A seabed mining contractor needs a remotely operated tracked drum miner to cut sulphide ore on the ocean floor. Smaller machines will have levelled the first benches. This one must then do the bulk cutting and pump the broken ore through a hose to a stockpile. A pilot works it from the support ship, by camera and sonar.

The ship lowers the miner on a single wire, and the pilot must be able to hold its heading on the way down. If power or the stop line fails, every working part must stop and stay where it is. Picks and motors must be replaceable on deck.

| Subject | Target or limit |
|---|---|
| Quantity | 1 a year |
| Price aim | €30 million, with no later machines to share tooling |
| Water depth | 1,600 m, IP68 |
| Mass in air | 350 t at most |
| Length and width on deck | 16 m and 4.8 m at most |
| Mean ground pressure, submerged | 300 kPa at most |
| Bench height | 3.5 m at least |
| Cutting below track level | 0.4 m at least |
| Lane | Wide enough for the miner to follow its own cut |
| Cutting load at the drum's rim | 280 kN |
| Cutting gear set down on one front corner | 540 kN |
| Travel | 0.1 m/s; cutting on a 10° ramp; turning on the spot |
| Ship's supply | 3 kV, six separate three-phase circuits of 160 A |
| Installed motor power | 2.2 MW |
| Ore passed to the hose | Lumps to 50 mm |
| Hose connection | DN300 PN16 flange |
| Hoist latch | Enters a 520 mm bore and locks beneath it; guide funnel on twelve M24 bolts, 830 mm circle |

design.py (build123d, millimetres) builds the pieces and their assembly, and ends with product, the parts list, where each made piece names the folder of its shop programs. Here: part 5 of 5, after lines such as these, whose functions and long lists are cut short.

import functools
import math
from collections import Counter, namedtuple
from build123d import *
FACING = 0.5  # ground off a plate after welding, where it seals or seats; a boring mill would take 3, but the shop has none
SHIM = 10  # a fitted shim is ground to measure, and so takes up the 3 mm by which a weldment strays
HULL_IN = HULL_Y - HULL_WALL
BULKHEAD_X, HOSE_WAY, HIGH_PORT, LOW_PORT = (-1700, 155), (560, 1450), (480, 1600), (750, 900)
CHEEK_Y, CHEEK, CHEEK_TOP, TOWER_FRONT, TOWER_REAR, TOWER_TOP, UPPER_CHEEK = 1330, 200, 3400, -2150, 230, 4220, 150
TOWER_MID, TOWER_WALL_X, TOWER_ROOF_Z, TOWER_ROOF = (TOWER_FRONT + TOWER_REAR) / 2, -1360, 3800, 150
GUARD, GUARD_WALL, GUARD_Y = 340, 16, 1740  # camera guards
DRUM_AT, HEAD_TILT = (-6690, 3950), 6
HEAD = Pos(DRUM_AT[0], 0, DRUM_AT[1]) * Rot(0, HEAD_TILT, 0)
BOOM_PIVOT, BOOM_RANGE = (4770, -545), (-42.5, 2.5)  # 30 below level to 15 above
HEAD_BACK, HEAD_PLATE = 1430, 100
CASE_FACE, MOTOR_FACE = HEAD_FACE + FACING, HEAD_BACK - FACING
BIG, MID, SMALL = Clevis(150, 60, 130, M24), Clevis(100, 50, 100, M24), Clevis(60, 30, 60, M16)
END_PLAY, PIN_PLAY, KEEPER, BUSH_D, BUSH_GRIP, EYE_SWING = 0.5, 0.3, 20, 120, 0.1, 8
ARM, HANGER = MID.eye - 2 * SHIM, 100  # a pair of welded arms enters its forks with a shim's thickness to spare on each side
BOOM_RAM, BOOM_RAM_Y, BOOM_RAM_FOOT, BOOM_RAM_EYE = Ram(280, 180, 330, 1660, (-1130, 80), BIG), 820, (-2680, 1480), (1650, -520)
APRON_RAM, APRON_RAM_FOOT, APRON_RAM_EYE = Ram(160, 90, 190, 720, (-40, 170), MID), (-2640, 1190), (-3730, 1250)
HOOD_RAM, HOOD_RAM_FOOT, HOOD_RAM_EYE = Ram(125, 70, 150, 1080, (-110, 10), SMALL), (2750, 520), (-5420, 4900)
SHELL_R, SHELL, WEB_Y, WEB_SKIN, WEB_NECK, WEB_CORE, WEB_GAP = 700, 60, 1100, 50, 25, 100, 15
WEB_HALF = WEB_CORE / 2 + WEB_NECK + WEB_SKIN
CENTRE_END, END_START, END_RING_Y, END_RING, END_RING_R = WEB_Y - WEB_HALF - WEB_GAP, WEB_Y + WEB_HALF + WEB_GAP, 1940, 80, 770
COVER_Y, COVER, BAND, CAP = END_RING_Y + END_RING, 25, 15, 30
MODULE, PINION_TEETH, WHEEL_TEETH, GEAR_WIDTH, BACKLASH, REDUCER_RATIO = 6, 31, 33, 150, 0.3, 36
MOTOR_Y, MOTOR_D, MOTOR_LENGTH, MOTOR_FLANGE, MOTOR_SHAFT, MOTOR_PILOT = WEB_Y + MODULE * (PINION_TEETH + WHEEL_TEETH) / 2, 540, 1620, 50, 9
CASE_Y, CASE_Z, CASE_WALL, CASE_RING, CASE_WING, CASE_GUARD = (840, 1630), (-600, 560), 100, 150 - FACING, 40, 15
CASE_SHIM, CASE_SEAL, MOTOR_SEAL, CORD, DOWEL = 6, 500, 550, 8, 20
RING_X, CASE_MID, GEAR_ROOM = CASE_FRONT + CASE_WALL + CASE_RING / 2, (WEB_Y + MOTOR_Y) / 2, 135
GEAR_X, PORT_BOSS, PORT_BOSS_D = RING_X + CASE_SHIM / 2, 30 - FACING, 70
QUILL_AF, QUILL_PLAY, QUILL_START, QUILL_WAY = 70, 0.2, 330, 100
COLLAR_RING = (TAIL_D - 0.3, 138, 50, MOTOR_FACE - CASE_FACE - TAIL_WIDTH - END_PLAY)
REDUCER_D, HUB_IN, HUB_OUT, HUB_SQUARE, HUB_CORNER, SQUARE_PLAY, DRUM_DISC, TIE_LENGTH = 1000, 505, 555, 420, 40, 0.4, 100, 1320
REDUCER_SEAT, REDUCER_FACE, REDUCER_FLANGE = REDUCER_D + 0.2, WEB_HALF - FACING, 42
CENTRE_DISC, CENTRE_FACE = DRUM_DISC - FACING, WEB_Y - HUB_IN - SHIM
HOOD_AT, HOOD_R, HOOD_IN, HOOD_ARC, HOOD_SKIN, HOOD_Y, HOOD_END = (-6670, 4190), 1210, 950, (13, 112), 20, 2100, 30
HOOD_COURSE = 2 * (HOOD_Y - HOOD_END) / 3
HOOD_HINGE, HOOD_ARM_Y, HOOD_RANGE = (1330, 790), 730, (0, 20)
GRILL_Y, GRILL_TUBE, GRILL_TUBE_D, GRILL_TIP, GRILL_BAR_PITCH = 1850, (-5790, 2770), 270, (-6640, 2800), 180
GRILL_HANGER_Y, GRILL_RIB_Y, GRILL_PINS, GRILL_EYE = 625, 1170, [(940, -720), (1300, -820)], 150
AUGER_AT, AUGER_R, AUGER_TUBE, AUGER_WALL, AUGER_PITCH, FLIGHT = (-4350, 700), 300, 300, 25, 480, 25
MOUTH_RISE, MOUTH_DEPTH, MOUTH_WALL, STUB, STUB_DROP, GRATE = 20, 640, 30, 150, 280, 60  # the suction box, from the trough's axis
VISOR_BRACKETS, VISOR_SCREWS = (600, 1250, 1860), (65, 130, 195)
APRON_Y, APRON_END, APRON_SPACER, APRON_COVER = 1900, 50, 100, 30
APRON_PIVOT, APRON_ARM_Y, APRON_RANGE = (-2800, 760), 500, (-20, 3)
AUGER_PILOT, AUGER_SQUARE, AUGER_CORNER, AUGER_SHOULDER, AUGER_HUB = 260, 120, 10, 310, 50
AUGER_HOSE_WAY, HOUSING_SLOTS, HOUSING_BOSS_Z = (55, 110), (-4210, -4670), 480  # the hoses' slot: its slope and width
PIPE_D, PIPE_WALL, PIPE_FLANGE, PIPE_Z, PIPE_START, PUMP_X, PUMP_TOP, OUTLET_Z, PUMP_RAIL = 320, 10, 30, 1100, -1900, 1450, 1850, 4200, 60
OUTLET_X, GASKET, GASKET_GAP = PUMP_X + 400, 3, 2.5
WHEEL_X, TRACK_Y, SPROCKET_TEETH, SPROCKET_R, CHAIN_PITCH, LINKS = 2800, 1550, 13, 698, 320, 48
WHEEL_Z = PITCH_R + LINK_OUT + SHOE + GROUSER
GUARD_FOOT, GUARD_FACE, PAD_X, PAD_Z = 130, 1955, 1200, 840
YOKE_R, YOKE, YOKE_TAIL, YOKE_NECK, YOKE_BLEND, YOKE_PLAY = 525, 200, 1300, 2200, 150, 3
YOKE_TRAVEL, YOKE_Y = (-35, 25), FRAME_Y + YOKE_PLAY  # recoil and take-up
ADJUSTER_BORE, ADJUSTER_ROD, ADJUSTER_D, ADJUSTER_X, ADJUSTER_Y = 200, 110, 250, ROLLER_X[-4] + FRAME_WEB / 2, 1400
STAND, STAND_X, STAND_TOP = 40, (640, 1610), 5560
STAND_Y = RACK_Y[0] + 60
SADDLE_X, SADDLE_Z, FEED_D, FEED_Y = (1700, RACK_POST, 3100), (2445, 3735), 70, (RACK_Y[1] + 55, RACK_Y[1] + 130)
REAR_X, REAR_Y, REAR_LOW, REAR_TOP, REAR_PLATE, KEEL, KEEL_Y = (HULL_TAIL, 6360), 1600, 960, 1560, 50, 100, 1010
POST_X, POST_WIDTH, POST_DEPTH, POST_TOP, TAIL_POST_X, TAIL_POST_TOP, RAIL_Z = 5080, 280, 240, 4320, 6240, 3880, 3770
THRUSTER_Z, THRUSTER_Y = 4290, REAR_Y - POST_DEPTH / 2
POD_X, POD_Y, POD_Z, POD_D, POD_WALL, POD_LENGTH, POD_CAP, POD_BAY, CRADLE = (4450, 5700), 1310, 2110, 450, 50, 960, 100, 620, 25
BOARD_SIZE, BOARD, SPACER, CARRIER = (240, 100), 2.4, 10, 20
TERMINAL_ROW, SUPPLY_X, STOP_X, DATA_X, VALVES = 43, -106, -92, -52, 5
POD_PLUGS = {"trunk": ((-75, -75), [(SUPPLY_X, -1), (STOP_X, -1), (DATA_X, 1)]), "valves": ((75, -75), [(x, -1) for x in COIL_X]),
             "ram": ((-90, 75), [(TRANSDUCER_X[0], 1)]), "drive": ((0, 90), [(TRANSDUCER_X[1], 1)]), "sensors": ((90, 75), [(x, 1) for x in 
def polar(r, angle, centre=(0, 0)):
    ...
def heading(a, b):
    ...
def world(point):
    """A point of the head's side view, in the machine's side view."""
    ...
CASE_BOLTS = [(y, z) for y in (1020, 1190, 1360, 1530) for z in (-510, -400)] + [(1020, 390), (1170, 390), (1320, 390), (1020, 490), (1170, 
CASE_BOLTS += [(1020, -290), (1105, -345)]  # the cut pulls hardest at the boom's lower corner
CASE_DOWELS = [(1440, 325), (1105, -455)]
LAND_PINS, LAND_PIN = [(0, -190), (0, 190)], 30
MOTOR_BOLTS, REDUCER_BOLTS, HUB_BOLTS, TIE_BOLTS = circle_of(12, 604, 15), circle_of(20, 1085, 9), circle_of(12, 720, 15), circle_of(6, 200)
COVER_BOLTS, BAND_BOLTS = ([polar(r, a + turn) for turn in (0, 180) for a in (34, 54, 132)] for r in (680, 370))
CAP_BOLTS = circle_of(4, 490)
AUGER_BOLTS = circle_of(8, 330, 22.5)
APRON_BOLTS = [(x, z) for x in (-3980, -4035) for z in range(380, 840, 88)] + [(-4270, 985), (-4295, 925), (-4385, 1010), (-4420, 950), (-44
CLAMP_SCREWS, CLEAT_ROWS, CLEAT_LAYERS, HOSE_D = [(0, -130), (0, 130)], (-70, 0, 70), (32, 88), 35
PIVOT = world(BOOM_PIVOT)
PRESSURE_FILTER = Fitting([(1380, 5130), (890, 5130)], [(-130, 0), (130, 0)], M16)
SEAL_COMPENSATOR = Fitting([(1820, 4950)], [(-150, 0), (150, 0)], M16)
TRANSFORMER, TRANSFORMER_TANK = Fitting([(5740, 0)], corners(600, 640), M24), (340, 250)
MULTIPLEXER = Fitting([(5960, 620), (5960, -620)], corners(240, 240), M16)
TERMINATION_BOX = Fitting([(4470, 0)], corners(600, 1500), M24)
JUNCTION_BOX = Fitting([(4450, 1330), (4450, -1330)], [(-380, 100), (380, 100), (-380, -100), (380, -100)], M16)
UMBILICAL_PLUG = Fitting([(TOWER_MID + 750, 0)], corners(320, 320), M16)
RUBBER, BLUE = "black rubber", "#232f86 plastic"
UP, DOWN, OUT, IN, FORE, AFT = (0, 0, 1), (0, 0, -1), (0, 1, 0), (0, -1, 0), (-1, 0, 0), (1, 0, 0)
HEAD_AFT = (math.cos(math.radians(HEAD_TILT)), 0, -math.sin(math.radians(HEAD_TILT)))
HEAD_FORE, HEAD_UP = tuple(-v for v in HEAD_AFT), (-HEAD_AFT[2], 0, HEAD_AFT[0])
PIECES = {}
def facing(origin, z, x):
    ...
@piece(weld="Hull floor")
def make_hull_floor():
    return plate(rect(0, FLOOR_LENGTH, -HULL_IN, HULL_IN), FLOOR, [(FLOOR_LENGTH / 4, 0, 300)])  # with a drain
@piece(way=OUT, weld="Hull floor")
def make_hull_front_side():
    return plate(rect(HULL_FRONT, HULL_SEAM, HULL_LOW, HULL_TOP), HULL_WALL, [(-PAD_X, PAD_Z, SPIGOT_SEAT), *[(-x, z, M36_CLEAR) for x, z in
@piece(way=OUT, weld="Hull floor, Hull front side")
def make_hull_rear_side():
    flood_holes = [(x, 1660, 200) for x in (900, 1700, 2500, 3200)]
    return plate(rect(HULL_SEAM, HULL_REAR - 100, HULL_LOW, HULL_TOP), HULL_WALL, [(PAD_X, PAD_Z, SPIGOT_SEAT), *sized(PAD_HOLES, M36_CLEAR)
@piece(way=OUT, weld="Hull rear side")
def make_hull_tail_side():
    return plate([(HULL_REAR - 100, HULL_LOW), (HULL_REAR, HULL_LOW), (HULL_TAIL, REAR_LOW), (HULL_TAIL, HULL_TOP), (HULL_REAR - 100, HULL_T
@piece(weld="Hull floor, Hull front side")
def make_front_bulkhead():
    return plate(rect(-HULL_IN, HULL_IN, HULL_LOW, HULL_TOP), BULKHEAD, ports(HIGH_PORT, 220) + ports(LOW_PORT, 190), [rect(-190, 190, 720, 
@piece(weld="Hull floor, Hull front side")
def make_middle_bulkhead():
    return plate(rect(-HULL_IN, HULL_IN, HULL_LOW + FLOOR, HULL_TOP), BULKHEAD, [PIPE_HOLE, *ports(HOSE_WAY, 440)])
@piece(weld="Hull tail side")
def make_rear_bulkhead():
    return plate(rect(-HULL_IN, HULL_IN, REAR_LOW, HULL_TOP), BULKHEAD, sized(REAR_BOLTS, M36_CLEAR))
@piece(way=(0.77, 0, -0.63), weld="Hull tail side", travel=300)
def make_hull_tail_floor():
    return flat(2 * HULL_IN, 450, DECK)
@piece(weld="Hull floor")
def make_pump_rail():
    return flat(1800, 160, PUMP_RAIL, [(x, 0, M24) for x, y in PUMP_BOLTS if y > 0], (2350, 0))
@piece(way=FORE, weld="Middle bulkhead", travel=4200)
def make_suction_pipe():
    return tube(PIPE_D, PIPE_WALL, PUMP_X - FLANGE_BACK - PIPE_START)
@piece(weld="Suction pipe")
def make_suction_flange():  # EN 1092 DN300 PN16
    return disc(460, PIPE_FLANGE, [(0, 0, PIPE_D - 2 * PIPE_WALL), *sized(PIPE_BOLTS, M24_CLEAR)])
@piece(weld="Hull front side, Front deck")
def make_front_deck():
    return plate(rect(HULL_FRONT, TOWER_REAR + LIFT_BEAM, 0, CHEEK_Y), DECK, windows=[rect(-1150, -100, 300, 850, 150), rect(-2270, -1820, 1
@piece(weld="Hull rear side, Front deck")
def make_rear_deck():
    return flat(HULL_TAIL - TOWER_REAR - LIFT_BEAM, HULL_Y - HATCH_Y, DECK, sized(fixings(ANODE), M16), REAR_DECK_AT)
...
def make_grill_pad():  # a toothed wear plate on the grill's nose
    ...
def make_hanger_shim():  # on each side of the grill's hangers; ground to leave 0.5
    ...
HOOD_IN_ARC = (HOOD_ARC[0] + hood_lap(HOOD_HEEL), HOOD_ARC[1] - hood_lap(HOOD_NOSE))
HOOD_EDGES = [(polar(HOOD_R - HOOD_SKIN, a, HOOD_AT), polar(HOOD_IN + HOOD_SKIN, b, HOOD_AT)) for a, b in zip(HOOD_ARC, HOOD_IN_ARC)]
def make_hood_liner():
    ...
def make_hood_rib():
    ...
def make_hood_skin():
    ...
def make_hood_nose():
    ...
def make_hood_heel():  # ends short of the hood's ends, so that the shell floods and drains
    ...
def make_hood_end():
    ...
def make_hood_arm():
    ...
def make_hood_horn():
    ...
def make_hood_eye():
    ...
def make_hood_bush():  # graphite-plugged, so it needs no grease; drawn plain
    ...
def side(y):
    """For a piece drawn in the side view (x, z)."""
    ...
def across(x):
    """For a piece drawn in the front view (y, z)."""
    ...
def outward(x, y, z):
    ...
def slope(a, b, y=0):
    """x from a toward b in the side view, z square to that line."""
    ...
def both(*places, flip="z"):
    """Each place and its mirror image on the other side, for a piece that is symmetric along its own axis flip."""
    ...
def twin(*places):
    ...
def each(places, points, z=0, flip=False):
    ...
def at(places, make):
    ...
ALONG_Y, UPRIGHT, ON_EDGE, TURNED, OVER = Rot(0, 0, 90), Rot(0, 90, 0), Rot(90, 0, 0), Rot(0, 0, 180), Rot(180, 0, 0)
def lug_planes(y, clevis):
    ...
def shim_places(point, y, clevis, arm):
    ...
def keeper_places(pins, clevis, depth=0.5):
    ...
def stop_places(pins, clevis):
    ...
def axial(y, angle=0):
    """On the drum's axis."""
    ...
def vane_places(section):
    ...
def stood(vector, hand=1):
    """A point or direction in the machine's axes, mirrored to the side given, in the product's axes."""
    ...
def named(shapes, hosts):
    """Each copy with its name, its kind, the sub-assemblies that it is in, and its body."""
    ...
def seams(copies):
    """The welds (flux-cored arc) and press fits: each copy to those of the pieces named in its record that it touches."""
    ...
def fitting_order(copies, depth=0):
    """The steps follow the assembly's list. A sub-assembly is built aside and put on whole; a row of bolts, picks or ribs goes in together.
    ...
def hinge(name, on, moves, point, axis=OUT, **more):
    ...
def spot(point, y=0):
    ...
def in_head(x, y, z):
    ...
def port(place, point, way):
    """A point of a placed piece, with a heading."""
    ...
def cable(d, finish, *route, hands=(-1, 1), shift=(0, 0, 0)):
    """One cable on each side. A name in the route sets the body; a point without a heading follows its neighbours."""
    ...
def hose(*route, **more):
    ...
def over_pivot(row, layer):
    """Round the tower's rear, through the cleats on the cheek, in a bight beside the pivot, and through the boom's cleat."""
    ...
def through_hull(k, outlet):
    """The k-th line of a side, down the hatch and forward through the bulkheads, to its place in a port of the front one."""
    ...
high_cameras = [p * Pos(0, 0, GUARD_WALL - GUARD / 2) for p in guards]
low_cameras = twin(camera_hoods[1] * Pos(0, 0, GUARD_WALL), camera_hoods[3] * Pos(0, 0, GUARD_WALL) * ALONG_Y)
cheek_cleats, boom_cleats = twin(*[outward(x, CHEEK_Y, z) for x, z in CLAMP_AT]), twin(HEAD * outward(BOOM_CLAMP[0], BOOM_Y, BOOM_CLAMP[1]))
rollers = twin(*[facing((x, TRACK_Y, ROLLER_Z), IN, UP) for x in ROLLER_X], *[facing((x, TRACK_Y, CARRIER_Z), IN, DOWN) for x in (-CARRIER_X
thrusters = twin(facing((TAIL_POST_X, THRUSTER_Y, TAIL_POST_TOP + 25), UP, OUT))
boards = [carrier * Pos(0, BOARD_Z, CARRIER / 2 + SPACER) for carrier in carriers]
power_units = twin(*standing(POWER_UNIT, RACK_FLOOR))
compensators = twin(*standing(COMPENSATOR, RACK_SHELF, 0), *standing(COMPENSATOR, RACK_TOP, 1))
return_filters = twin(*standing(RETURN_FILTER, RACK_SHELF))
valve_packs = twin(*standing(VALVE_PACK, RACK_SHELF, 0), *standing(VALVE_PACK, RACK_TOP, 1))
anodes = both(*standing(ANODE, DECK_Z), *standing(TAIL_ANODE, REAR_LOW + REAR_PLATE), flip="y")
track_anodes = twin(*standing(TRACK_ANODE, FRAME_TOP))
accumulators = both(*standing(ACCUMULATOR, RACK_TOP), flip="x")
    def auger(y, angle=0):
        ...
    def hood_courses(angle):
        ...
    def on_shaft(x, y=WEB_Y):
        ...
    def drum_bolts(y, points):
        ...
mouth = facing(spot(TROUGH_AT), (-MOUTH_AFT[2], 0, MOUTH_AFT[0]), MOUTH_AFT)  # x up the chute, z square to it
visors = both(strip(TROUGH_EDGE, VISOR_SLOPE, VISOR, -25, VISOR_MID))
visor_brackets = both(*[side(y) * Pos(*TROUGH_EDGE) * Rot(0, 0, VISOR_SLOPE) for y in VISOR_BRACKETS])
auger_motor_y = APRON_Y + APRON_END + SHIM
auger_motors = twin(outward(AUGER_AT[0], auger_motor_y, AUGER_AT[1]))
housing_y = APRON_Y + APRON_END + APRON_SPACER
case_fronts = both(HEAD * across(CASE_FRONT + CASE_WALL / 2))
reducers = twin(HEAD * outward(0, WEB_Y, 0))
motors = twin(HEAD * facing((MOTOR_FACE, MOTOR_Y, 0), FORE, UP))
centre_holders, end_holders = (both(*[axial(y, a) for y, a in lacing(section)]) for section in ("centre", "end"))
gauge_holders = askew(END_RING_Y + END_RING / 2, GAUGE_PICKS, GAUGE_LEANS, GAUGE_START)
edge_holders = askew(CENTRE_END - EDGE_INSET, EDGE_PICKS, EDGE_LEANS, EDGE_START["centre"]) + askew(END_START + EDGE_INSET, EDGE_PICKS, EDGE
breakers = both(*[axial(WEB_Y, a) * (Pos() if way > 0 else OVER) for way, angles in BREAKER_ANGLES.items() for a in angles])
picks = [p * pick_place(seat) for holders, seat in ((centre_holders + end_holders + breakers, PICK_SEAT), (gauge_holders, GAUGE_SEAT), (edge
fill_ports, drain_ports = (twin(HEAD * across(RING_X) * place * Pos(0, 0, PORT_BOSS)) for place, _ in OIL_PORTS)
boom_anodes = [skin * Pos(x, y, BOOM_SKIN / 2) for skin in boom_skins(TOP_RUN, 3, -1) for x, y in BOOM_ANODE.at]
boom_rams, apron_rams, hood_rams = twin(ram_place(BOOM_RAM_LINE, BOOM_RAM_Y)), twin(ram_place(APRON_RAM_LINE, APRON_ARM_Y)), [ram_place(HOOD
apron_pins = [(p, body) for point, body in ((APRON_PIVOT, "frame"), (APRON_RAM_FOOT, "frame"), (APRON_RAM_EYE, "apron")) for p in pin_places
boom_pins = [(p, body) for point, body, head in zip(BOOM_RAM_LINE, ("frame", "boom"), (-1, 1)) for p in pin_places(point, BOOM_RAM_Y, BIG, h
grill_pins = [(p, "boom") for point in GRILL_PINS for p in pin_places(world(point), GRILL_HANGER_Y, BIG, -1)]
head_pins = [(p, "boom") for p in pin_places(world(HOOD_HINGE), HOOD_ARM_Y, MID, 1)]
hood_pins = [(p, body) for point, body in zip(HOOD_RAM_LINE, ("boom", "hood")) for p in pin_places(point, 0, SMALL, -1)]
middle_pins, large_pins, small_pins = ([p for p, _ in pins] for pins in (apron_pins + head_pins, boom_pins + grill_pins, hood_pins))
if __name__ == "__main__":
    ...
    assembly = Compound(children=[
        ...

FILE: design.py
        *at(both(auger(auger_motor_y - AUGER_SHOULDER - END_PLAY - AUGER_HUB / 2)), make_auger_hub),  # Auger hub
        *at(visors, make_visor),  # Visor
        *at([p * facing((run, -25, 0), IN, AFT) for p in visor_brackets for run in VISOR_SCREWS], make_visor_bolt),  # Visor bolt
        *at(both(side(APRON_ARM_Y) * Pos(*APRON_PIVOT)), make_apron_bush),  # Apron bush
        *at([p * Pos(0, 0, -SHIM / 2) for p in auger_motors], make_auger_shim),  # Auger shim
        *at(auger_motors, make_auger_motor),  # Auger motor
        *at(auger_motors, make_auger_motor_shaft),  # Auger motor shaft
        *at(each(auger_motors, AUGER_BOLTS, 30), make_auger_bolt),  # Auger bolt
        *at(both(side(housing_y + APRON_COVER / 2)), make_housing_cover),  # Housing cover
        *at(twin(*[outward(x, housing_y + APRON_COVER, z) for x, z in APRON_BOLTS]), make_housing_bolt),  # Housing bolt
        *at(shim_places(APRON_PIVOT, APRON_ARM_Y, MID, ARM), make_fork_shim),  # Fork shim
        *at(apron_rams, make_apron_ram_barrel),  # Apron ram barrel
        *at(apron_rams, make_apron_ram_rod),  # Apron ram rod
        *at(middle_pins[:6], make_middle_pin),  # Middle pin
        *at(keeper_places(middle_pins[:6], MID), make_middle_keeper),  # Middle keeper
        *at(keeper_places(middle_pins[:6], MID, 1), make_keeper_bolt),  # Keeper bolt
        *at(case_fronts[:1], make_left_case_front),  # Left case front
        *at(both(axial(CENTRE_FACE - CENTRE_DISC / 2)), make_centre_disc),  # Centre disc
        *at(both(axial(CENTRE_FACE - CENTRE_DISC - DRUM_DISC / 2)), make_tie_plate),  # Tie plate
        *at([axial(0)], make_centre_ring),  # Centre ring
        *at([axial(hand * CENTRE_END / 2, a + 45 * hand) for hand in (-1, 1) for a in (0, 180)], make_centre_shell),  # Centre shell
        *at(vane_places("centre"), make_centre_vane),  # Centre vane
        *at(centre_holders, make_centre_holder),  # Centre holder
        *at(case_fronts[1:], make_case_front),  # Case front
        *at([p * OVER for p in on_shaft(BEARING_X)], make_case_plug),  # Case plug
        *at(both(axial(WEB_Y)), make_web_core),  # Web core
        *at(twin(*[axial(WEB_Y) * turn * Pos(0, 0, (WEB_CORE + WEB_NECK) / 2) for turn in (Pos(), OVER)]), make_web_neck),  # Web neck
        *at([p * Pos(0, 0, REDUCER_FACE - (WEB_SKIN - FACING) / 2) for p in reducers], make_web_skin),  # Web skin
        *at([p * OVER * Pos(0, 0, WEB_HALF - WEB_SKIN / 2) for p in reducers], make_inner_skin),  # Inner skin
        *at(both(HEAD * side(CASE_Y[1] - CASE_WING / 2)), make_case_wing),  # Case wing
        *at(both(HEAD * across(RING_X)), make_case_ring),  # Case ring
        *at(twin(*[HEAD * outward(RING_X, CASE_Y[1] + 15, z) for z in (-320, 60)]), make_case_boss),  # Case boss
        *at([p * Pos(0, 0, -PORT_BOSS / 2) for p in fill_ports + drain_ports], make_port_boss),  # Port boss
        *at(both(HEAD * side(CASE_Y[1] + CASE_GUARD / 2)), make_case_guard),  # Case guard
        *at(breakers, make_core_breaker),  # Core breaker
        *at(fill_ports, make_fill_adaptor),  # Fill adaptor
        *at(drain_ports, make_drain_plug),  # Drain plug
        *at(reducers, make_reducer_housing),  # Reducer housing
        *at(reducers, make_reducer_output),  # Reducer output
        *at(on_shaft(0), make_reducer_input),  # Reducer input
        *at(each(reducers, REDUCER_BOLTS, REDUCER_FACE + REDUCER_FLANGE), make_reducer_bolt),  # Reducer bolt
        *at([p * Pos(0, 0, -HUB_IN - SHIM / 2) for p in reducers], make_drum_shim),  # Drum shim
        *at(on_shaft(GEAR_X), make_gear_wheel),  # Gear wheel
        *at(on_shaft(BEARING_X), make_bearing_inner_ring),  # Bearing inner ring
        *at(on_shaft(BEARING_X), make_bearing_outer_ring),  # Bearing outer ring
        *at(on_shaft(QUILL_START), make_quill_shaft),  # Quill shaft
        *at(both(HEAD * across(CASE_FACE - CASE_SHIM / 2)), make_case_shim),  # Case shim
        *at(each(on_shaft(CASE_FACE - END_PLAY - LAND_PIN, CASE_MID), LAND_PINS), make_land_pin),  # Land pin
        *at(on_shaft(CASE_FACE - CASE_SHIM / 2, CASE_MID), make_seal_land),  # Seal land
        *at(on_shaft(CASE_FACE - CASE_SHIM / 2, CASE_MID), make_case_seal),  # Case seal
        *at(twin(*each([HEAD * across(MOTOR_FACE - 160)], CASE_DOWELS)), make_case_dowel),  # Case dowel
        *at(twin(*each([HEAD * across(MOTOR_FACE)], CASE_BOLTS)), make_case_bolt),  # Case bolt
        *at(on_shaft(CASE_FACE), make_tail_inner_ring),  # Tail inner ring
        *at(on_shaft(CASE_FACE), make_tail_outer_ring),  # Tail outer ring
        *at(on_shaft(MOTOR_FACE - COLLAR_RING[-1]), make_thrust_collar),  # Thrust collar
        *at(each(reducers, TIE_BOLTS, HUB_OUT + DRUM_DISC), make_tie_bolt),  # Tie bolt
        *at(motors, make_motor_stator),  # Motor stator
        *at(twin(HEAD * facing((MOTOR_FACE, MOTOR_Y, 0), FORE, OUT)), make_motor_rotor),  # Motor rotor
        *at(on_shaft(GEAR_X, MOTOR_Y), make_pinion),  # Pinion
        *at(on_shaft(MOTOR_FACE + 0.375 * CORD, MOTOR_Y), make_motor_seal),  # Motor seal
        *at(each(motors, MOTOR_BOLTS, -MOTOR_FLANGE, True), make_motor_bolt),  # Motor bolt
        *at(both(axial(WEB_Y + HUB_OUT + DRUM_DISC / 2)), make_end_disc),  # End disc
        *at(both(*[axial((END_START + END_RING_Y) / 2, a) for a in (90, 270)]), make_end_shell),  # End shell
        *at(both(*[axial(END_RING_Y + END_RING / 2, a) for a in (0, 180)]), make_end_ring),  # End ring
        *at(vane_places("end"), make_end_vane),  # End vane
        *at(end_holders, make_end_holder),  # End holder
        *at(gauge_holders, make_gauge_holder),  # Gauge holder
        *at(edge_holders, make_edge_holder),  # Edge holder
        *at(drum_bolts(WEB_Y + HUB_OUT + DRUM_DISC, HUB_BOLTS), make_hub_bolt),  # Hub bolt
        *at(both(axial(COVER_Y + COVER / 2)), make_end_cover),  # End cover
        *at(both(axial(COVER_Y + COVER + BAND / 2)), make_outer_band),  # Outer band
        *at(drum_bolts(COVER_Y + COVER + BAND, COVER_BOLTS), make_cover_bolt),  # Cover bolt
        *at(both(axial(COVER_Y + COVER + BAND / 2)), make_inner_band),  # Inner band
        *at(drum_bolts(COVER_Y + COVER + BAND, BAND_BOLTS), make_band_bolt),  # Band bolt
        *at(both(axial(COVER_Y + COVER + BAND + CAP / 2)), make_centre_cap),  # Centre cap
        *at(drum_bolts(COVER_Y + COVER + BAND + CAP, CAP_BOLTS), make_cap_bolt),  # Cap bolt
        *at(picks, make_pick),  # Pick
        *at([side(0) * Pos(*GRILL_TUBE)], make_grill_tube),  # Grill tube
        *at(both(side(GRILL_HANGER_Y)), make_grill_hanger),  # Grill hanger
        *at(both(side(GRILL_RIB_Y)), make_grill_rib),  # Grill rib
        *at(both(*[side(y) for y in range(GRILL_BAR_PITCH // 2, GRILL_Y - 100, GRILL_BAR_PITCH) if min(abs(y - GRILL_HANGER_Y), abs(y - GRILL_RIB_Y)) > HANGER]), make_grill_bar),  # Grill bar
        *at(both(side(GRILL_Y - GRILL_SIDE / 2)), make_grill_side),  # Grill side
        *at([Pos(GRILL_TIP[0] + GRILL_LIP / 2, 0, GRILL_TIP[1]) * ALONG_Y], make_grill_lip),  # Grill lip
        *at(both(side(GRILL_Y + GRILL_PAD / 2)), make_grill_pad),  # Grill pad
        *at([p for point in GRILL_PINS for p in shim_places(world(point), GRILL_HANGER_Y, BIG, HANGER)], make_hanger_shim),  # Hanger shim
        *at(large_pins[4:], make_large_pin),  # Large pin
        *at(keeper_places(large_pins[4:], BIG), make_large_keeper),  # Large keeper
        *at(keeper_places(large_pins[4:], BIG, 1), make_keeper_bolt),  # Keeper bolt
        *at(hood_courses(HOOD_IN_ARC[0]), make_hood_liner),  # Hood liner
        *at(both(side(HOOD_COURSE / 2)), make_hood_rib),  # Hood rib
        *at(hood_courses(HOOD_ARC[0]), make_hood_skin),  # Hood skin
        *at([slope(*HOOD_EDGES[1]) * Pos(math.dist(*HOOD_EDGES[1]) / 2, 0, -HOOD_SKIN / 2) * ALONG_Y], make_hood_nose),  # Hood nose
        *at([slope(*HOOD_EDGES[0]) * Pos(math.dist(*HOOD_EDGES[0]) / 2, 0, HOOD_SKIN / 2) * ALONG_Y], make_hood_heel),  # Hood heel
        *at(both(side(HOOD_Y - HOOD_END / 2)), make_hood_end),  # Hood end
        *at(both(side(HOOD_ARM_Y)), make_hood_arm),  # Hood arm
        *at(lug_planes(0, SMALL), make_hood_horn),  # Hood horn
        *at(stop_places(small_pins[1:], SMALL), make_pin_stop),  # Pin stop
        *at([side(0)], make_hood_eye),  # Hood eye
        *at(both(side(HOOD_ARM_Y) * Pos(*world(HOOD_HINGE))), make_hood_bush),  # Hood bush
        *at(shim_places(world(HOOD_HINGE), HOOD_ARM_Y, MID, ARM), make_fork_shim),  # Fork shim
        *at(middle_pins[6:], make_middle_pin),  # Middle pin
        *at(keeper_places(middle_pins[6:], MID), make_middle_keeper),  # Middle keeper
        *at(keeper_places(middle_pins[6:], MID, 1), make_keeper_bolt),  # Keeper bolt
        *at(hood_rams, make_hood_ram_barrel),  # Hood ram barrel
        *at(hood_rams, make_hood_ram_rod),  # Hood ram rod
        *at(small_pins, make_small_pin),  # Small pin
        *at(keeper_places(small_pins, SMALL), make_small_keeper),  # Small keeper
        *at(keeper_places(small_pins, SMALL, 1), make_small_keeper_bolt),  # Small keeper bolt
        *at(cheek_cleats + boom_cleats, make_cable_cleat),  # Cable cleat
        *at(each(cheek_cleats + boom_cleats, CLAMP_SCREWS, 120), make_cleat_bolt),  # Cleat bolt
    ])

    hosts = apron_pins + boom_pins + grill_pins + head_pins + hood_pins + [(p, "frame") for p in cheek_cleats + anodes + track_anodes] + [(p, "boom") for p in boom_cleats + boom_anodes]
    copies = named(assembly.children, hosts)
    bodies = {"frame": []}
    for copy in copies:
        bodies.setdefault(copy.body, []).append(copy.name)

    joints = [
        # On level ground, with the skids on the floor, the boom goes down to -37, and the picks 65 under the tracks. It goes deeper as the
        # machine advances, and grill and apron follow the drum down into its cut.
        hinge("boom", "frame", "boom", spot(PIVOT), range=BOOM_RANGE, after={"apron": APRON_RANGE[0]}),
        hinge("drum", "boom", "drum", spot(DRUM_AT)),
        hinge("hood", "boom", "hood", spot(world(HOOD_HINGE)), range=HOOD_RANGE),
        hinge("apron", "frame", "apron", spot(APRON_PIVOT), range=APRON_RANGE),
        hinge("auger", "apron", "auger", spot(AUGER_AT)),
        hinge("pump", "frame", "pump", (OUTLET_X, 0, PIPE_Z), AFT),
        *[hinge(f"roller {k + 1}", "frame", f"roller shell-{k + 1}", place.position) for k, place in enumerate(rollers)],
    ]
    drives = [
        {"joint": "boom", "by": ["Boom ram barrel-1", "Boom ram rod-1"], "rated": 3.8e6, "peak": 4.3e6, "speed": 1.5, "brake": True},  # two rams of 1,720 kN on a lever of 1.25 m at the least
        {"joint": "drum", "by": ["Motor stator-1", "Motor rotor-1"], "rated": 283e3, "peak": 550e3, "speed": 232},  # two motors of 3,870 N m through 38:1
        {"joint": "hood", "by": ["Hood ram barrel-1", "Hood ram rod-1"], "rated": 46e3, "peak": 51e3, "speed": 4, "brake": True},
        {"joint": "apron", "by": ["Apron ram barrel-1", "Apron ram rod-1"], "rated": 260e3, "peak": 290e3, "speed": 3, "brake": True},
        {"joint": "auger", "by": ["Auger motor-1", "Auger motor shaft-1"], "rated": 15e3, "peak": 16e3, "speed": 360},
        {"joint": "pump", "by": ["Pump casing-1", "Pump impeller-1"], "rated": 6.4e3, "peak": 12e3, "speed": 4440},
    ]
    loops, couples = [], []

    def add_ram(name, on, lifts, ram, line, y):
        stroke = [*polar(1, heading(*line))]
        joints.append(hinge(name + " barrel", on, name + " barrel", spot(line[0], y)))
        joints.append({"name": name + " rod", "type": "slide", "on": name + " barrel", "moves": name + " rod", "at": stood(spot(line[0], y)), "axis": stood(spot(stroke)), "range": ram.travel})
        loops.append({"between": [name + " rod", lifts], "at": stood(spot(line[1], y)), "axis": stood(OUT)})

    add_ram("hood", "boom", "hood", HOOD_RAM, HOOD_RAM_LINE, 0)

    for n, (hand, name) in enumerate(((-1, "left"), (1, "right")), 1):
        add_ram(name + " boom", "frame", "boom", BOOM_RAM, BOOM_RAM_LINE, hand * BOOM_RAM_Y)
        add_ram(name + " apron", "frame", "apron", APRON_RAM, APRON_RAM_LINE, hand * APRON_ARM_Y)
        for k, (end, way) in enumerate((("front", FORE), ("rear", AFT))):
            joints.append({"name": f"{name} {end} yoke", "type": "slide", "on": "frame", "moves": f"{name} {end} yoke", "at": stood((way[0] * YOKE_TAIL, hand * ADJUSTER_Y, PAD_Z)),
                           "axis": stood(way), "range": YOKE_TRAVEL, "holds_by": [f"Adjuster barrel-{n + 2 * k}", f"Adjuster rod-{n + 2 * k}"]})
        joints += [
            hinge(name + " track", name + " rear yoke", name + " rear wheel", (WHEEL_X, hand * TRACK_Y, WHEEL_Z)),
            hinge(name + " front wheel", name + " front yoke", name + " front wheel", (-WHEEL_X, hand * TRACK_Y, WHEEL_Z)),
            hinge(name + " quill", "boom", name + " quill", in_head(GEAR_X, hand * WEB_Y, 0), HEAD_AFT),
            hinge(name + " rotor", "boom", name + " rotor", in_head(GEAR_X, hand * MOTOR_Y, 0), HEAD_AFT),
            hinge(name + " thruster", "frame", name + " thruster", (TAIL_POST_X, hand * THRUSTER_Y, THRUSTER_Z)),
        ]
        couples += [
            {"follows": name + " front wheel", "drive": name + " track", "between": [f"Sprocket-{n}", f"Sprocket-{n + 2}"], "belt": f"Track chain-{n}"},
            {"follows": name + " quill", "drive": "drum", "ratio": hand * REDUCER_RATIO, "between": [f"Reducer input-{n}", f"Reducer output-{n}"], "unit": True},
            {"follows": name + " rotor", "drive": name + " quill", "ratio": -WHEEL_TEETH / PINION_TEETH, "between": [f"Pinion-{n}", f"Gear wheel-{n}"]},
        ]
        drives += [
            {"joint": name + " track", "by": [f"Drive spindle-{n + 2}", f"Drive hub-{n + 2}"], "rated": 600e3, "peak": 720e3, "speed": 13, "brake": True},  # a final drive at each end of the chain
            {"joint": name + " thruster", "by": [f"Thruster duct-{n}", f"Propeller-{n}"], "rated": 580, "peak": 650, "speed": 5400},
        ]

    # Supply rails
    #   3 kV AC from the ship, in six separate three-phase circuits: umbilical plug, two blue feeds of three circuits each, termination box.
    #     Left feed: left cutter motor (140 A), left power unit (60 A), dredge pump (120 A). Right feed: right cutter motor (140 A), right
    #     power unit (60 A), transformer-rectifier (1 A). Each leaves the box by a cable of its own with an earth core; the umbilical's
    #     earth is bonded to the frame there, and a strap bonds the boom.
    #     Each of the five motors has its own frequency converter in the ship's cabinet, which starts it on a ramp within 1.5 times its
    #     current, stops or reverses it alone, and trips it on a jam. The sixth circuit is always on.
    #   24 V DC, 25 A from the transformer-rectifier to each junction box, and from its fused sockets 5 A to each pod's trunk plug,
    #     11 A to that side's three cameras and 2 A to its multiplexer.
    #   280 bar, 500 l/min from each power unit, through the pressure filters to its side's two valve packs, and back by the return filters.
    # Drivers: each pod's board has ten outputs, two to a valve, on its valves plug. The front pods work the front packs (boom and apron rams,
    #   augers, front track drives, and on the right the hood ram), the rear pods the rear packs (rear track drives, thrusters).
    # Inputs, front pod: boom ram transducer, front drive's speed pickup, cutter motor's thermistors, hood ram transducer.
    #   Rear pod: apron ram transducer, rear drive's speed pickup, both compensators' level sensors.
    #   Each has three screened cores: 24 V (0.1 A at most) from its own 0.2 A resettable fuse on the board, ahead of the stop relay;
    #   4-20 mA into a 250 ohm burden; and 0 V, which the screen joins at the board only. Under 3.6 or over 21 mA counts as a fault.
    # Data: the boards' RS-485 and the cameras' Ethernet pass through the junction box to its multiplexer, and from there by fibre to the
    #   termination box and up the thin blue trunk.
    # Stop: two channels in the umbilical hold the converters' safe-torque-off inputs, the five motors' contactors and, by a cable to each
    #   junction box, its stop relay, whose contacts close the boards' coil rails. When they open, motors stop, valves centre, and the track
    #   brakes and counterbalance valves close; boards, sensors and cameras stay on. When they close, nothing starts until the pilot starts it.
    box_front, box_side, (face, second_turn), (low, high) = TERMINATION_BOX.at[0][0] - 330, 660, FEED_Y, SADDLE_Z
    plug_x, plug_z = UMBILICAL_PLUG.at[0][0], TOWER_ROOF_Z + 150
    front_pack, rear_pack, motor_end = valve_packs[1], valve_packs[3], HEAD_BACK + MOTOR_LENGTH + 50
    filter_y, filter_z = STAND_Y + STAND / 2 + 140, PRESSURE_FILTER.at[0][1] + 40
    sockets = [[((JUNCTION_BOX.at[0][0] + x, JUNCTION_BOX.at[0][1] + 190, REAR_LOW + REAR_PLATE + z), OUT) for x in range(-275, 300, 110)] for z in (110, 210, 310)]
    (mux_x, mux_y), mux_top, drive_end = MULTIPLEXER.at[0], REAR_TOP + 600, YOKE_Y - 145
    high_camera, front_camera, rear_camera = high_cameras[1], low_cameras[1], low_cameras[3]

    def back(stop):
        return stop[0], tuple(-v for v in stop[1])

    def station(pack, k, hand=-1):
        return port(pack, (80 * k - 280, 220 * hand, 110), (0, hand, 0))

    def in_port(centre, k):
        return polar(50, 60 * k, centre)

    def pod_plug(k, name, hand):
        """A connector under the front (0) or rear (1) pod. The pods are alike, not mirrored, and so differ from side to side."""
        dx, dy = POD_PLUGS[name][0]
        return (POD_X[k] + dx, POD_Y + hand * dy, POD_Z - 90), DOWN

    def from_pod(k, name, d, z, *route):
        """On each side, from a pod's connector inboard at the height z, and forward beside the termination box."""
        lines = []
        for hand in (-1, 1):
            (x, y, _), _ = plug = pod_plug(k, name, hand)
            lines += cable(d, RUBBER, plug, ((x, y - 200, z), IN), ((x - 200, 830, z), FORE), ((3950, 830, 2200), (-1, 0, 1)), *route, hands=[hand])
        return lines

    def to_rear_drive(y, rise):
        return [((WHEEL_X, y, 2700), DOWN), ((WHEEL_X, y, 1250 + rise), DOWN), ((WHEEL_X, HULL_IN, WHEEL_Z + rise), OUT), "{} rear yoke", ((WHEEL_X, drive_end, WHEEL_Z + rise), OUT)]

    def to_front_drive(k, way, rise):
        return [*through_hull(k, in_port(LOW_PORT, way)), (-2700, 850, WHEEL_Z + rise), "{} front yoke", ((-WHEEL_X, drive_end, WHEEL_Z + rise), OUT)]

    def board_lead(board, plug, x, row):
        """From a connector in the pod's cap to a terminal; those of the upper row come from above, over the carrier if they start behind it."""
        dx, dy = plug
        depth = -dy - CARRIER / 2 - SPACER
        rise = [port(board, (dx, z - BOARD_Z, depth), OUT) for z in (35, POD_CAP + 20)]
        over = [port(board, (x, 70, math.copysign(60, depth)), OUT), port(board, (x, 110, math.copysign(25, depth)), (0, 0, dy))] if row > 0 else []
        return cable(5, RUBBER, *rise, *over, port(board, (x - 2.5 * row, row * (TERMINAL_ROW + 5), BOARD + 4), (0, -row, 0)), hands=[1])

    cables = [
        *cable(FEED_D, BLUE, ((plug_x + 60, 200, plug_z), OUT), (60, 650, 4200), (440, 1200, 4400), (560, 1790, 4150), ((600, face, 3700), DOWN), ((600, face, 3000), DOWN),
               ((1150, face, low), AFT), ((3200, face, low), AFT), ((3720, face, 3050), UP), ((3150, face, high), FORE), ((1600, face, high), FORE), ((1050, face + 40, 3150), DOWN),
               ((1650, second_turn, low), AFT), ((3250, second_turn, low), AFT), (3800, face, 2700), ((3910, 1500, 2800), IN), ((3860, 800, 2750), IN), ((box_front, 520, 2750), AFT)),
        *cable(45, BLUE, ((plug_x - 60, 200, plug_z), OUT), (-450, 650, plug_z), ((TOWER_MID, 1150, plug_z), OUT), (TOWER_MID - 20, 1520, 3830), (-750, 1560, 3350), ((-515, 1560, 2850), DOWN),
               ((-150, 1450, 2380), AFT), (330, 1400, 2280), (470, 950, 2180), (620, 420, 2150), ((1100, 330, 2150), AFT), ((box_front, 330, 2150), AFT)),
        *cable(45, RUBBER, ((box_front, 400, 2850), FORE), ((3500, 800, 2900), FORE), ((1300, 800, 2950), FORE), *over_pivot(1, 1), in_head(3200, 1050, 130), in_head(3040, 1130, 350),
               (in_head(2650, MOTOR_Y, 330), HEAD_FORE), (in_head(HEAD_BACK + 560, MOTOR_Y, 330), HEAD_FORE)),
        *cable(45, RUBBER, ((box_front, 400, 2550), FORE), ((3500, 800, 2600), FORE), (1350, 800, 2700), port(power_units[1], (-1175, -210, 370), OUT)),
        *cable(45, RUBBER, ((box_front, 0, 2150), FORE), (3750, 0, 1950), ((3680, 0, 1450), DOWN), ((PUMP_X + 2010, 0, PIPE_Z + 100), FORE), hands=[1]),
        *cable(45, RUBBER, ((box_front + 660, 0, 2400), AFT), ((TRANSFORMER.at[0][0] - TRANSFORMER_TANK[0], 0, 2400), AFT), hands=[1]),
        # to the junction boxes: 24 V, the stop channels, and the multiplexers with their fibres
        *cable(25, BLUE, ((5500, TRANSFORMER_TANK[1], 1800), OUT), (5500, 1300, 1680), (5400, 1680, 1580), (4950, 1720, 1330), back(sockets[2][5])),
        *cable(20, BLUE, ((4600, box_side, 1750), OUT), (4610, 1400, 1640), (4615, 1660, 1540), (4615, 1660, 1380), back(sockets[2][4])),
        *cable(20, BLUE, ((box_front + 660, 500, 2400), AFT), (5600, mux_y, 2420), ((mux_x - 60, mux_y, mux_top), DOWN)),
        *cable(20, BLUE, ((mux_x + 60, mux_y, mux_top), UP), (mux_x + 40, 780, 2280), ((5900, 930, 1950), DOWN), (5720, 1300, 1630), (5560, 1700, 1540), (4950, 1790, 1130), back(sockets[0][5])),
        # from the junction boxes to the pods, and from the pods to valves and sensors
        *[line for hand in (-1, 1) for k, route in enumerate(([sockets[2][1], (4290, 1680, 1420), (4330, 1660, 1640), (4375, 1480, 1780)], [sockets[1][5], (4900, 1760, 1230), (5450, 1720, 1500), (5620, 1500, 1760)]))
          for line in cable(20, BLUE, *route, back(pod_plug(k, "trunk", hand)), hands=[hand])],
        *from_pod(0, "valves", 20, 1850, (3600, 860, 2500), ((3200, 860, 3300), FORE), (1400, 860, 3450), port(front_pack, (0, -150, 300), OUT)),
        *from_pod(1, "valves", 20, 1700, ((3850, 880, 3500), UP), (3750, 1100, 4050), port(rear_pack, (320, 0, 300), FORE)),
        *from_pod(0, "ram", 12, 1720, (3600, 640, 2800), (1500, 640, 2850), *through_hull(8, in_port(HIGH_PORT, 0)), (-2780, 520, 1580), (-2950, 540, 1650), "{} boom barrel", port(boom_rams[1], (0, -165, 280), OUT)),
        *from_pod(1, "ram", 12, 1600, (3600, 640, 2800), (1500, 640, 2850), *through_hull(9, in_port(HIGH_PORT, 3)), (-2750, 440, 1520), "{} apron barrel", port(apron_rams[1], (95, 0, 190), FORE)),
        *from_pod(0, "drive", 12, 1750, (3600, 670, 2830), (1500, 670, 2880), *to_front_drive(10, 0, 80)),
        *from_pod(1, "drive", 12, 1660, (3600, 700, 2800), (3000, 650, 2900), *to_rear_drive(645, 80)),
        *from_pod(0, "sensors", 20, 1780, ((3500, 740, 2980), FORE), ((1300, 740, 3030), FORE), *over_pivot(2, 1), (in_head(motor_end, MOTOR_Y - 80, 80), HEAD_FORE)),
        *from_pod(1, "sensors", 12, 1630, (3500, 800, 3050), (3100, 850, 3500), port(compensators[1], (0, -310, 355), OUT)),
        *cable(12, RUBBER, port(compensators[1], (-220, -220, 355), (-1, -1, 0)), (2550, 870, 3650), (2300, 870, 4050), port(compensators[3], (0, -310, 355), OUT)),
        # from the junction boxes to the cameras, and on from one to the next: 24 V and Ethernet
        *cable(20, RUBBER, sockets[2][0], (4150, 1680, 1420), (4060, 1660, 1640), ((4010, 1400, 1720), IN), (4020, 950, 1880), ((3950, 860, 2250), (-1, 0, 2)), ((3500, 860, 3650), FORE),
               ((650, 860, 3650), FORE), (460, 1150, 3500), (300, 1550, 3520), (40, 1700, 3800), port(rear_camera, (20, -110, 80), OUT)),
        *cable(20, RUBBER, port(rear_camera, (20, 110, 80), OUT), (-560, GUARD_Y, 3880), ((-720, GUARD_Y, 3720), FORE), ((-1200, GUARD_Y, 3720), FORE), (-1380, GUARD_Y, 3880),
               port(front_camera, (60, 0, 80), FORE)),
        *cable(20, RUBBER, port(front_camera, (60, 70, 80), AFT), (-1390, 1600, 4080), ((TOWER_MID - 520, 1480, TOWER_TOP), UP), (-1440, 1600, 4450), port(high_camera, (130, 0, 25), FORE)),
        *cable(12, RUBBER, "boom", (in_head(motor_end, MOTOR_Y, 130), HEAD_AFT), in_head(3220, 1200, 280), in_head(3150, 900, 380), in_head(2900, 300, 480), "hood barrel",
               port(hood_rams[0], (0, 75, 130), IN), hands=[1]),
        *cable(12, RUBBER, ((TOWER_FRONT, 1255, CHEEK_TOP + 70), FORE), ((-2380, 1220, 3850), UP), ((-2650, 1200, 4200), FORE), (-3280, 1230, 3850), "boom", (in_head(motor_end, MOTOR_Y, 0), HEAD_FORE), hands=[-1]),  # earth strap
        *[line for board in boards for plug, terminals in POD_PLUGS.values() for terminal in terminals for line in board_lead(board, plug, *terminal)],
        # oil compensation of the cutter motors, gear cases and final drives
        *hose(port(compensators[1], (0, -60, 400), IN), (2700, 860, 3560), ((1300, 860, 3500), FORE), *over_pivot(0, 1), (in_head(motor_end, MOTOR_Y - 100, -100), HEAD_FORE)),
        *hose(port(compensators[3], (0, -60, 400), IN), (2000, 860, 4150), (1500, 800, 3600), *over_pivot(0, 0), in_head(3000, 985, -60), in_head(2000, 1000, 330),
              in_head(1700, 1110, 440), in_head(1580, 1400, 400), port(fill_ports[1], (200, 0, FILL_OUTLET[2]), FORE), port(fill_ports[1], FILL_OUTLET, FORE)),
        *cable(12, RUBBER, port(compensators[3], (-60, 0, 400), FORE), (1960, 1330, 4250), (1920, 1000, 4220), (1600, 700, 3700), *to_front_drive(11, 3, -80)),
        *cable(12, RUBBER, port(compensators[3], (60, 0, 400), AFT), (2380, 1330, 4250), (2420, 1000, 4220), (2520, 680, 3850), *to_rear_drive(555, -80)),
        # the hood ram's two lines
        *[line for row, step in ((1, -18), (2, 18)) for line in hose(port(front_pack, (-340, -120, 110 + 2 * step), FORE), *over_pivot(row, 0)[2:], in_head(3200, 1000, 185 + 2 * step),
                                                                     in_head(3020 + step, 900, 420 + step), in_head(2750 - 2 * step, 400, 620), "hood barrel", port(hood_rams[0], (81, 27, 185 + step), IN), hands=[1])],
        # supply and return
        *hose(port(power_units[1], (770, -150, 560), IN), (2600, 830, 3250), (1500, 830, 3950), (1280, 1000, 4150), ((1150, filter_y, 4600), UP), ((1150, filter_y, 5000), UP),
              ((PRESSURE_FILTER.at[0][0] - 95, filter_y, filter_z), AFT)),
        *hose(port(power_units[1], (1290, -150, 560), IN), (3000, 790, 3200), (1400, 790, 3950), (1180, 1000, 4150), ((1110, filter_y, 4600), UP), ((1110, filter_y, 5000), UP),
              ((PRESSURE_FILTER.at[1][0] + 95, filter_y, filter_z), FORE)),
        *hose(((PRESSURE_FILTER.at[0][0] + 95, filter_y, filter_z), AFT), ((1610, filter_y, 5000), DOWN), (1650, 1200, 4500), ((2000, 1210, 4380), AFT), (2520, 1210, 4280), (2600, 1210, 4050),
              port(rear_pack, (-340, 0, 110), AFT)),
        *hose(((PRESSURE_FILTER.at[1][0] - 95, filter_y, filter_z), FORE), ((660, filter_y, 5000), DOWN), (620, 1300, 4200), (470, 1400, 3800), (500, 1450, 3450), port(front_pack, (-340, 40, 130), AFT)),
        *hose(port(front_pack, (320, 60, 360), AFT), port(return_filters[1], (-110, 0, 385), AFT)),
        *hose(port(rear_pack, (340, -100, 110), AFT), (3650, 900, 3950), (3400, 850, 3720), (2600, 1000, 3580), port(return_filters[3], (0, -110, 385), OUT)),
        *[line for k in (0, 1) for line in hose(port(return_filters[1 + 2 * k], (0, 110, 385), OUT), (1900 + 350 * k, 1880, 3450), (2050 + 200 * k, 1880, 3120), (2380, 1740, 3020), (2720, 1680, 2980),
                                                port(power_units[1], (720 + 100 * k, 150, 560), IN))],
        *hose(port(rear_pack, (340, 60, 110), AFT), (3640, 1350, 3970), (3680, 1520, 4040), port(accumulators[1], (420, 0, 230), FORE)),
        *hose(((SEAL_COMPENSATOR.at[0][0], filter_y, SEAL_COMPENSATOR.at[0][1] - 370), DOWN), (1830, 1040, 4350), (1920, 760, 4230), ((2300, 330, 3400), DOWN), ((2400, 120, 2200), DOWN),
              ((2400, 0, PIPE_Z + 340), DOWN), hands=[1]),  # keeps the pump's motor and shaft seal above the sea's pressure
        # the corrugated suction hose gives 30 as the apron drops; it is banded over the stub and the pipe, but drawn butted
        *cable(PIPE_D, RUBBER, "apron", port(mouth, (MOUTH_DEPTH + MOUTH_WALL + STUB, 0, -STUB_DROP), AFT), "frame", ((PIPE_START, 0, PIPE_Z), AFT), hands=[1]),
    ]
    for k, step in enumerate((-25, 25)):
        ram_valve, apron_valve = port(boom_rams[1], (180, -59, 437 + step), OUT), port(apron_rams[1], (129, 0, 287 + step), FORE)
        cables += [
            *hose(station(front_pack, k), *through_hull(k, in_port(HIGH_PORT, 1 + k)), (-2800, 440 + step, 1700 + step), (-2990 - step, 520, 1900 + step), "{} boom barrel", ram_valve),
            *hose(station(front_pack, 2 + k), *through_hull(2 + k, in_port(HIGH_PORT, 4 + k)), ((-2740 - step, APRON_ARM_Y + step, 1605), FORE), (-2895 - step, APRON_ARM_Y + step / 2, 1520), "{} apron barrel", apron_valve),
            *hose(station(front_pack, 4 + k), *through_hull(4 + k, in_port(LOW_PORT, 1 + k)), (-3000, 780 + step, 930), (-3400, 820 + step, 820), "apron", (-3720, 930, 1000 + step),
                  ((-3860, 1250, 1140 + step), OUT), ((-3860, 1600, 1140 + step), OUT), (-3900, 1900, 1170 + step),
                  *[(spot(hose_way(run, step), 2015), spot(polar(-1, AUGER_HOSE_WAY[0]))) for run in (400, 133)]),
            *hose(station(front_pack, 6 + k), *through_hull(6 + k, in_port(LOW_PORT, 4 + k)), (-2740 - step, 860, WHEEL_Z), "{} front yoke", ((-WHEEL_X - 2 * step, drive_end, WHEEL_Z), OUT)),
            *hose(station(rear_pack, k), ((WHEEL_X + 2 * step, 600, 3550), DOWN), ((WHEEL_X + 2 * step, 600, 1250), DOWN), ((WHEEL_X + 2 * step, HULL_IN, WHEEL_Z), OUT),
                  "{} rear yoke", ((WHEEL_X + 2 * step, drive_end, WHEEL_Z), OUT)),
            *hose(station(rear_pack, 6 + k), (3600, 760 + step, 3950), ((4300, 950 + step, 3900), AFT), (5900, 950 + step, 4000), port(thrusters[1], (-260, step, THRUSTER_HEIGHT), AFT)),
        ]

    product = {
        "name": "Seafloor bulk cutter",
        "yearly": 1,
        "pieces": {name: record.entry for name, record in PIECES.items()},
        "bodies": bodies,
        "joins": seams(copies),
        "joints": joints,
        "loops": loops,
        "couples": couples,
        "drives": drives,
        "cables": cables,
        "tools": [{"on": "Centre shell-1", "at": stood(spot(DRUM_AT)), "payload_kg": 0}],
        "order": fitting_order(copies),
        "digs": bodies["drum"] + bodies["apron"] + bodies["auger"] + [copy.name for copy in copies if copy.kind.startswith("Grill")],
        "show": [
            {"move": {"hood": 15, "apron": -9.5, "drum": -180, "auger": -180}, "seconds": 1},
            {"move": {"hood": 0, "drum": -540, "auger": -720, "pump": 1440, "boom": -14}, "seconds": 1.5, "steady": True},
            {"move": {"drum": -1080, "auger": -1440, "pump": 3600, "boom": -36}, "seconds": 2, "steady": True},
            {"move": {"drum": -1440, "boom": 0, "left track": -83, "right track": -83, "left thruster": 720, "right thruster": 720}, "seconds": 2},
            {"move": {"apron": 0}, "seconds": 0.5},
        ],
        "spec": {"grams": 280e6, "size": [4200, 14200, None], "volts": 3000, "watts": 2.2e6, "ip": 68,
                 "flows": [{"of": "water", "bar": 6, "in": stood((PIPE_START + 50, 0, PIPE_Z)), "out": stood((OUTLET_X, 0, OUTLET_Z - 50)), "bore": 50}],  # the slurry's way, for lumps to 50
                 "loads": [{"on": "Centre shell-1", "newtons": 280e3, "way": UP},  # the cutting load at the picks
                           {"on": "Grill side-2", "newtons": 540e3, "way": stood((0.6, 0, 0.8)), "at": stood((GRILL_ROOT - 100, GRILL_Y - GRILL_SIDE / 2, 2780))}]},  # the lowered boom lands on a corner
    }
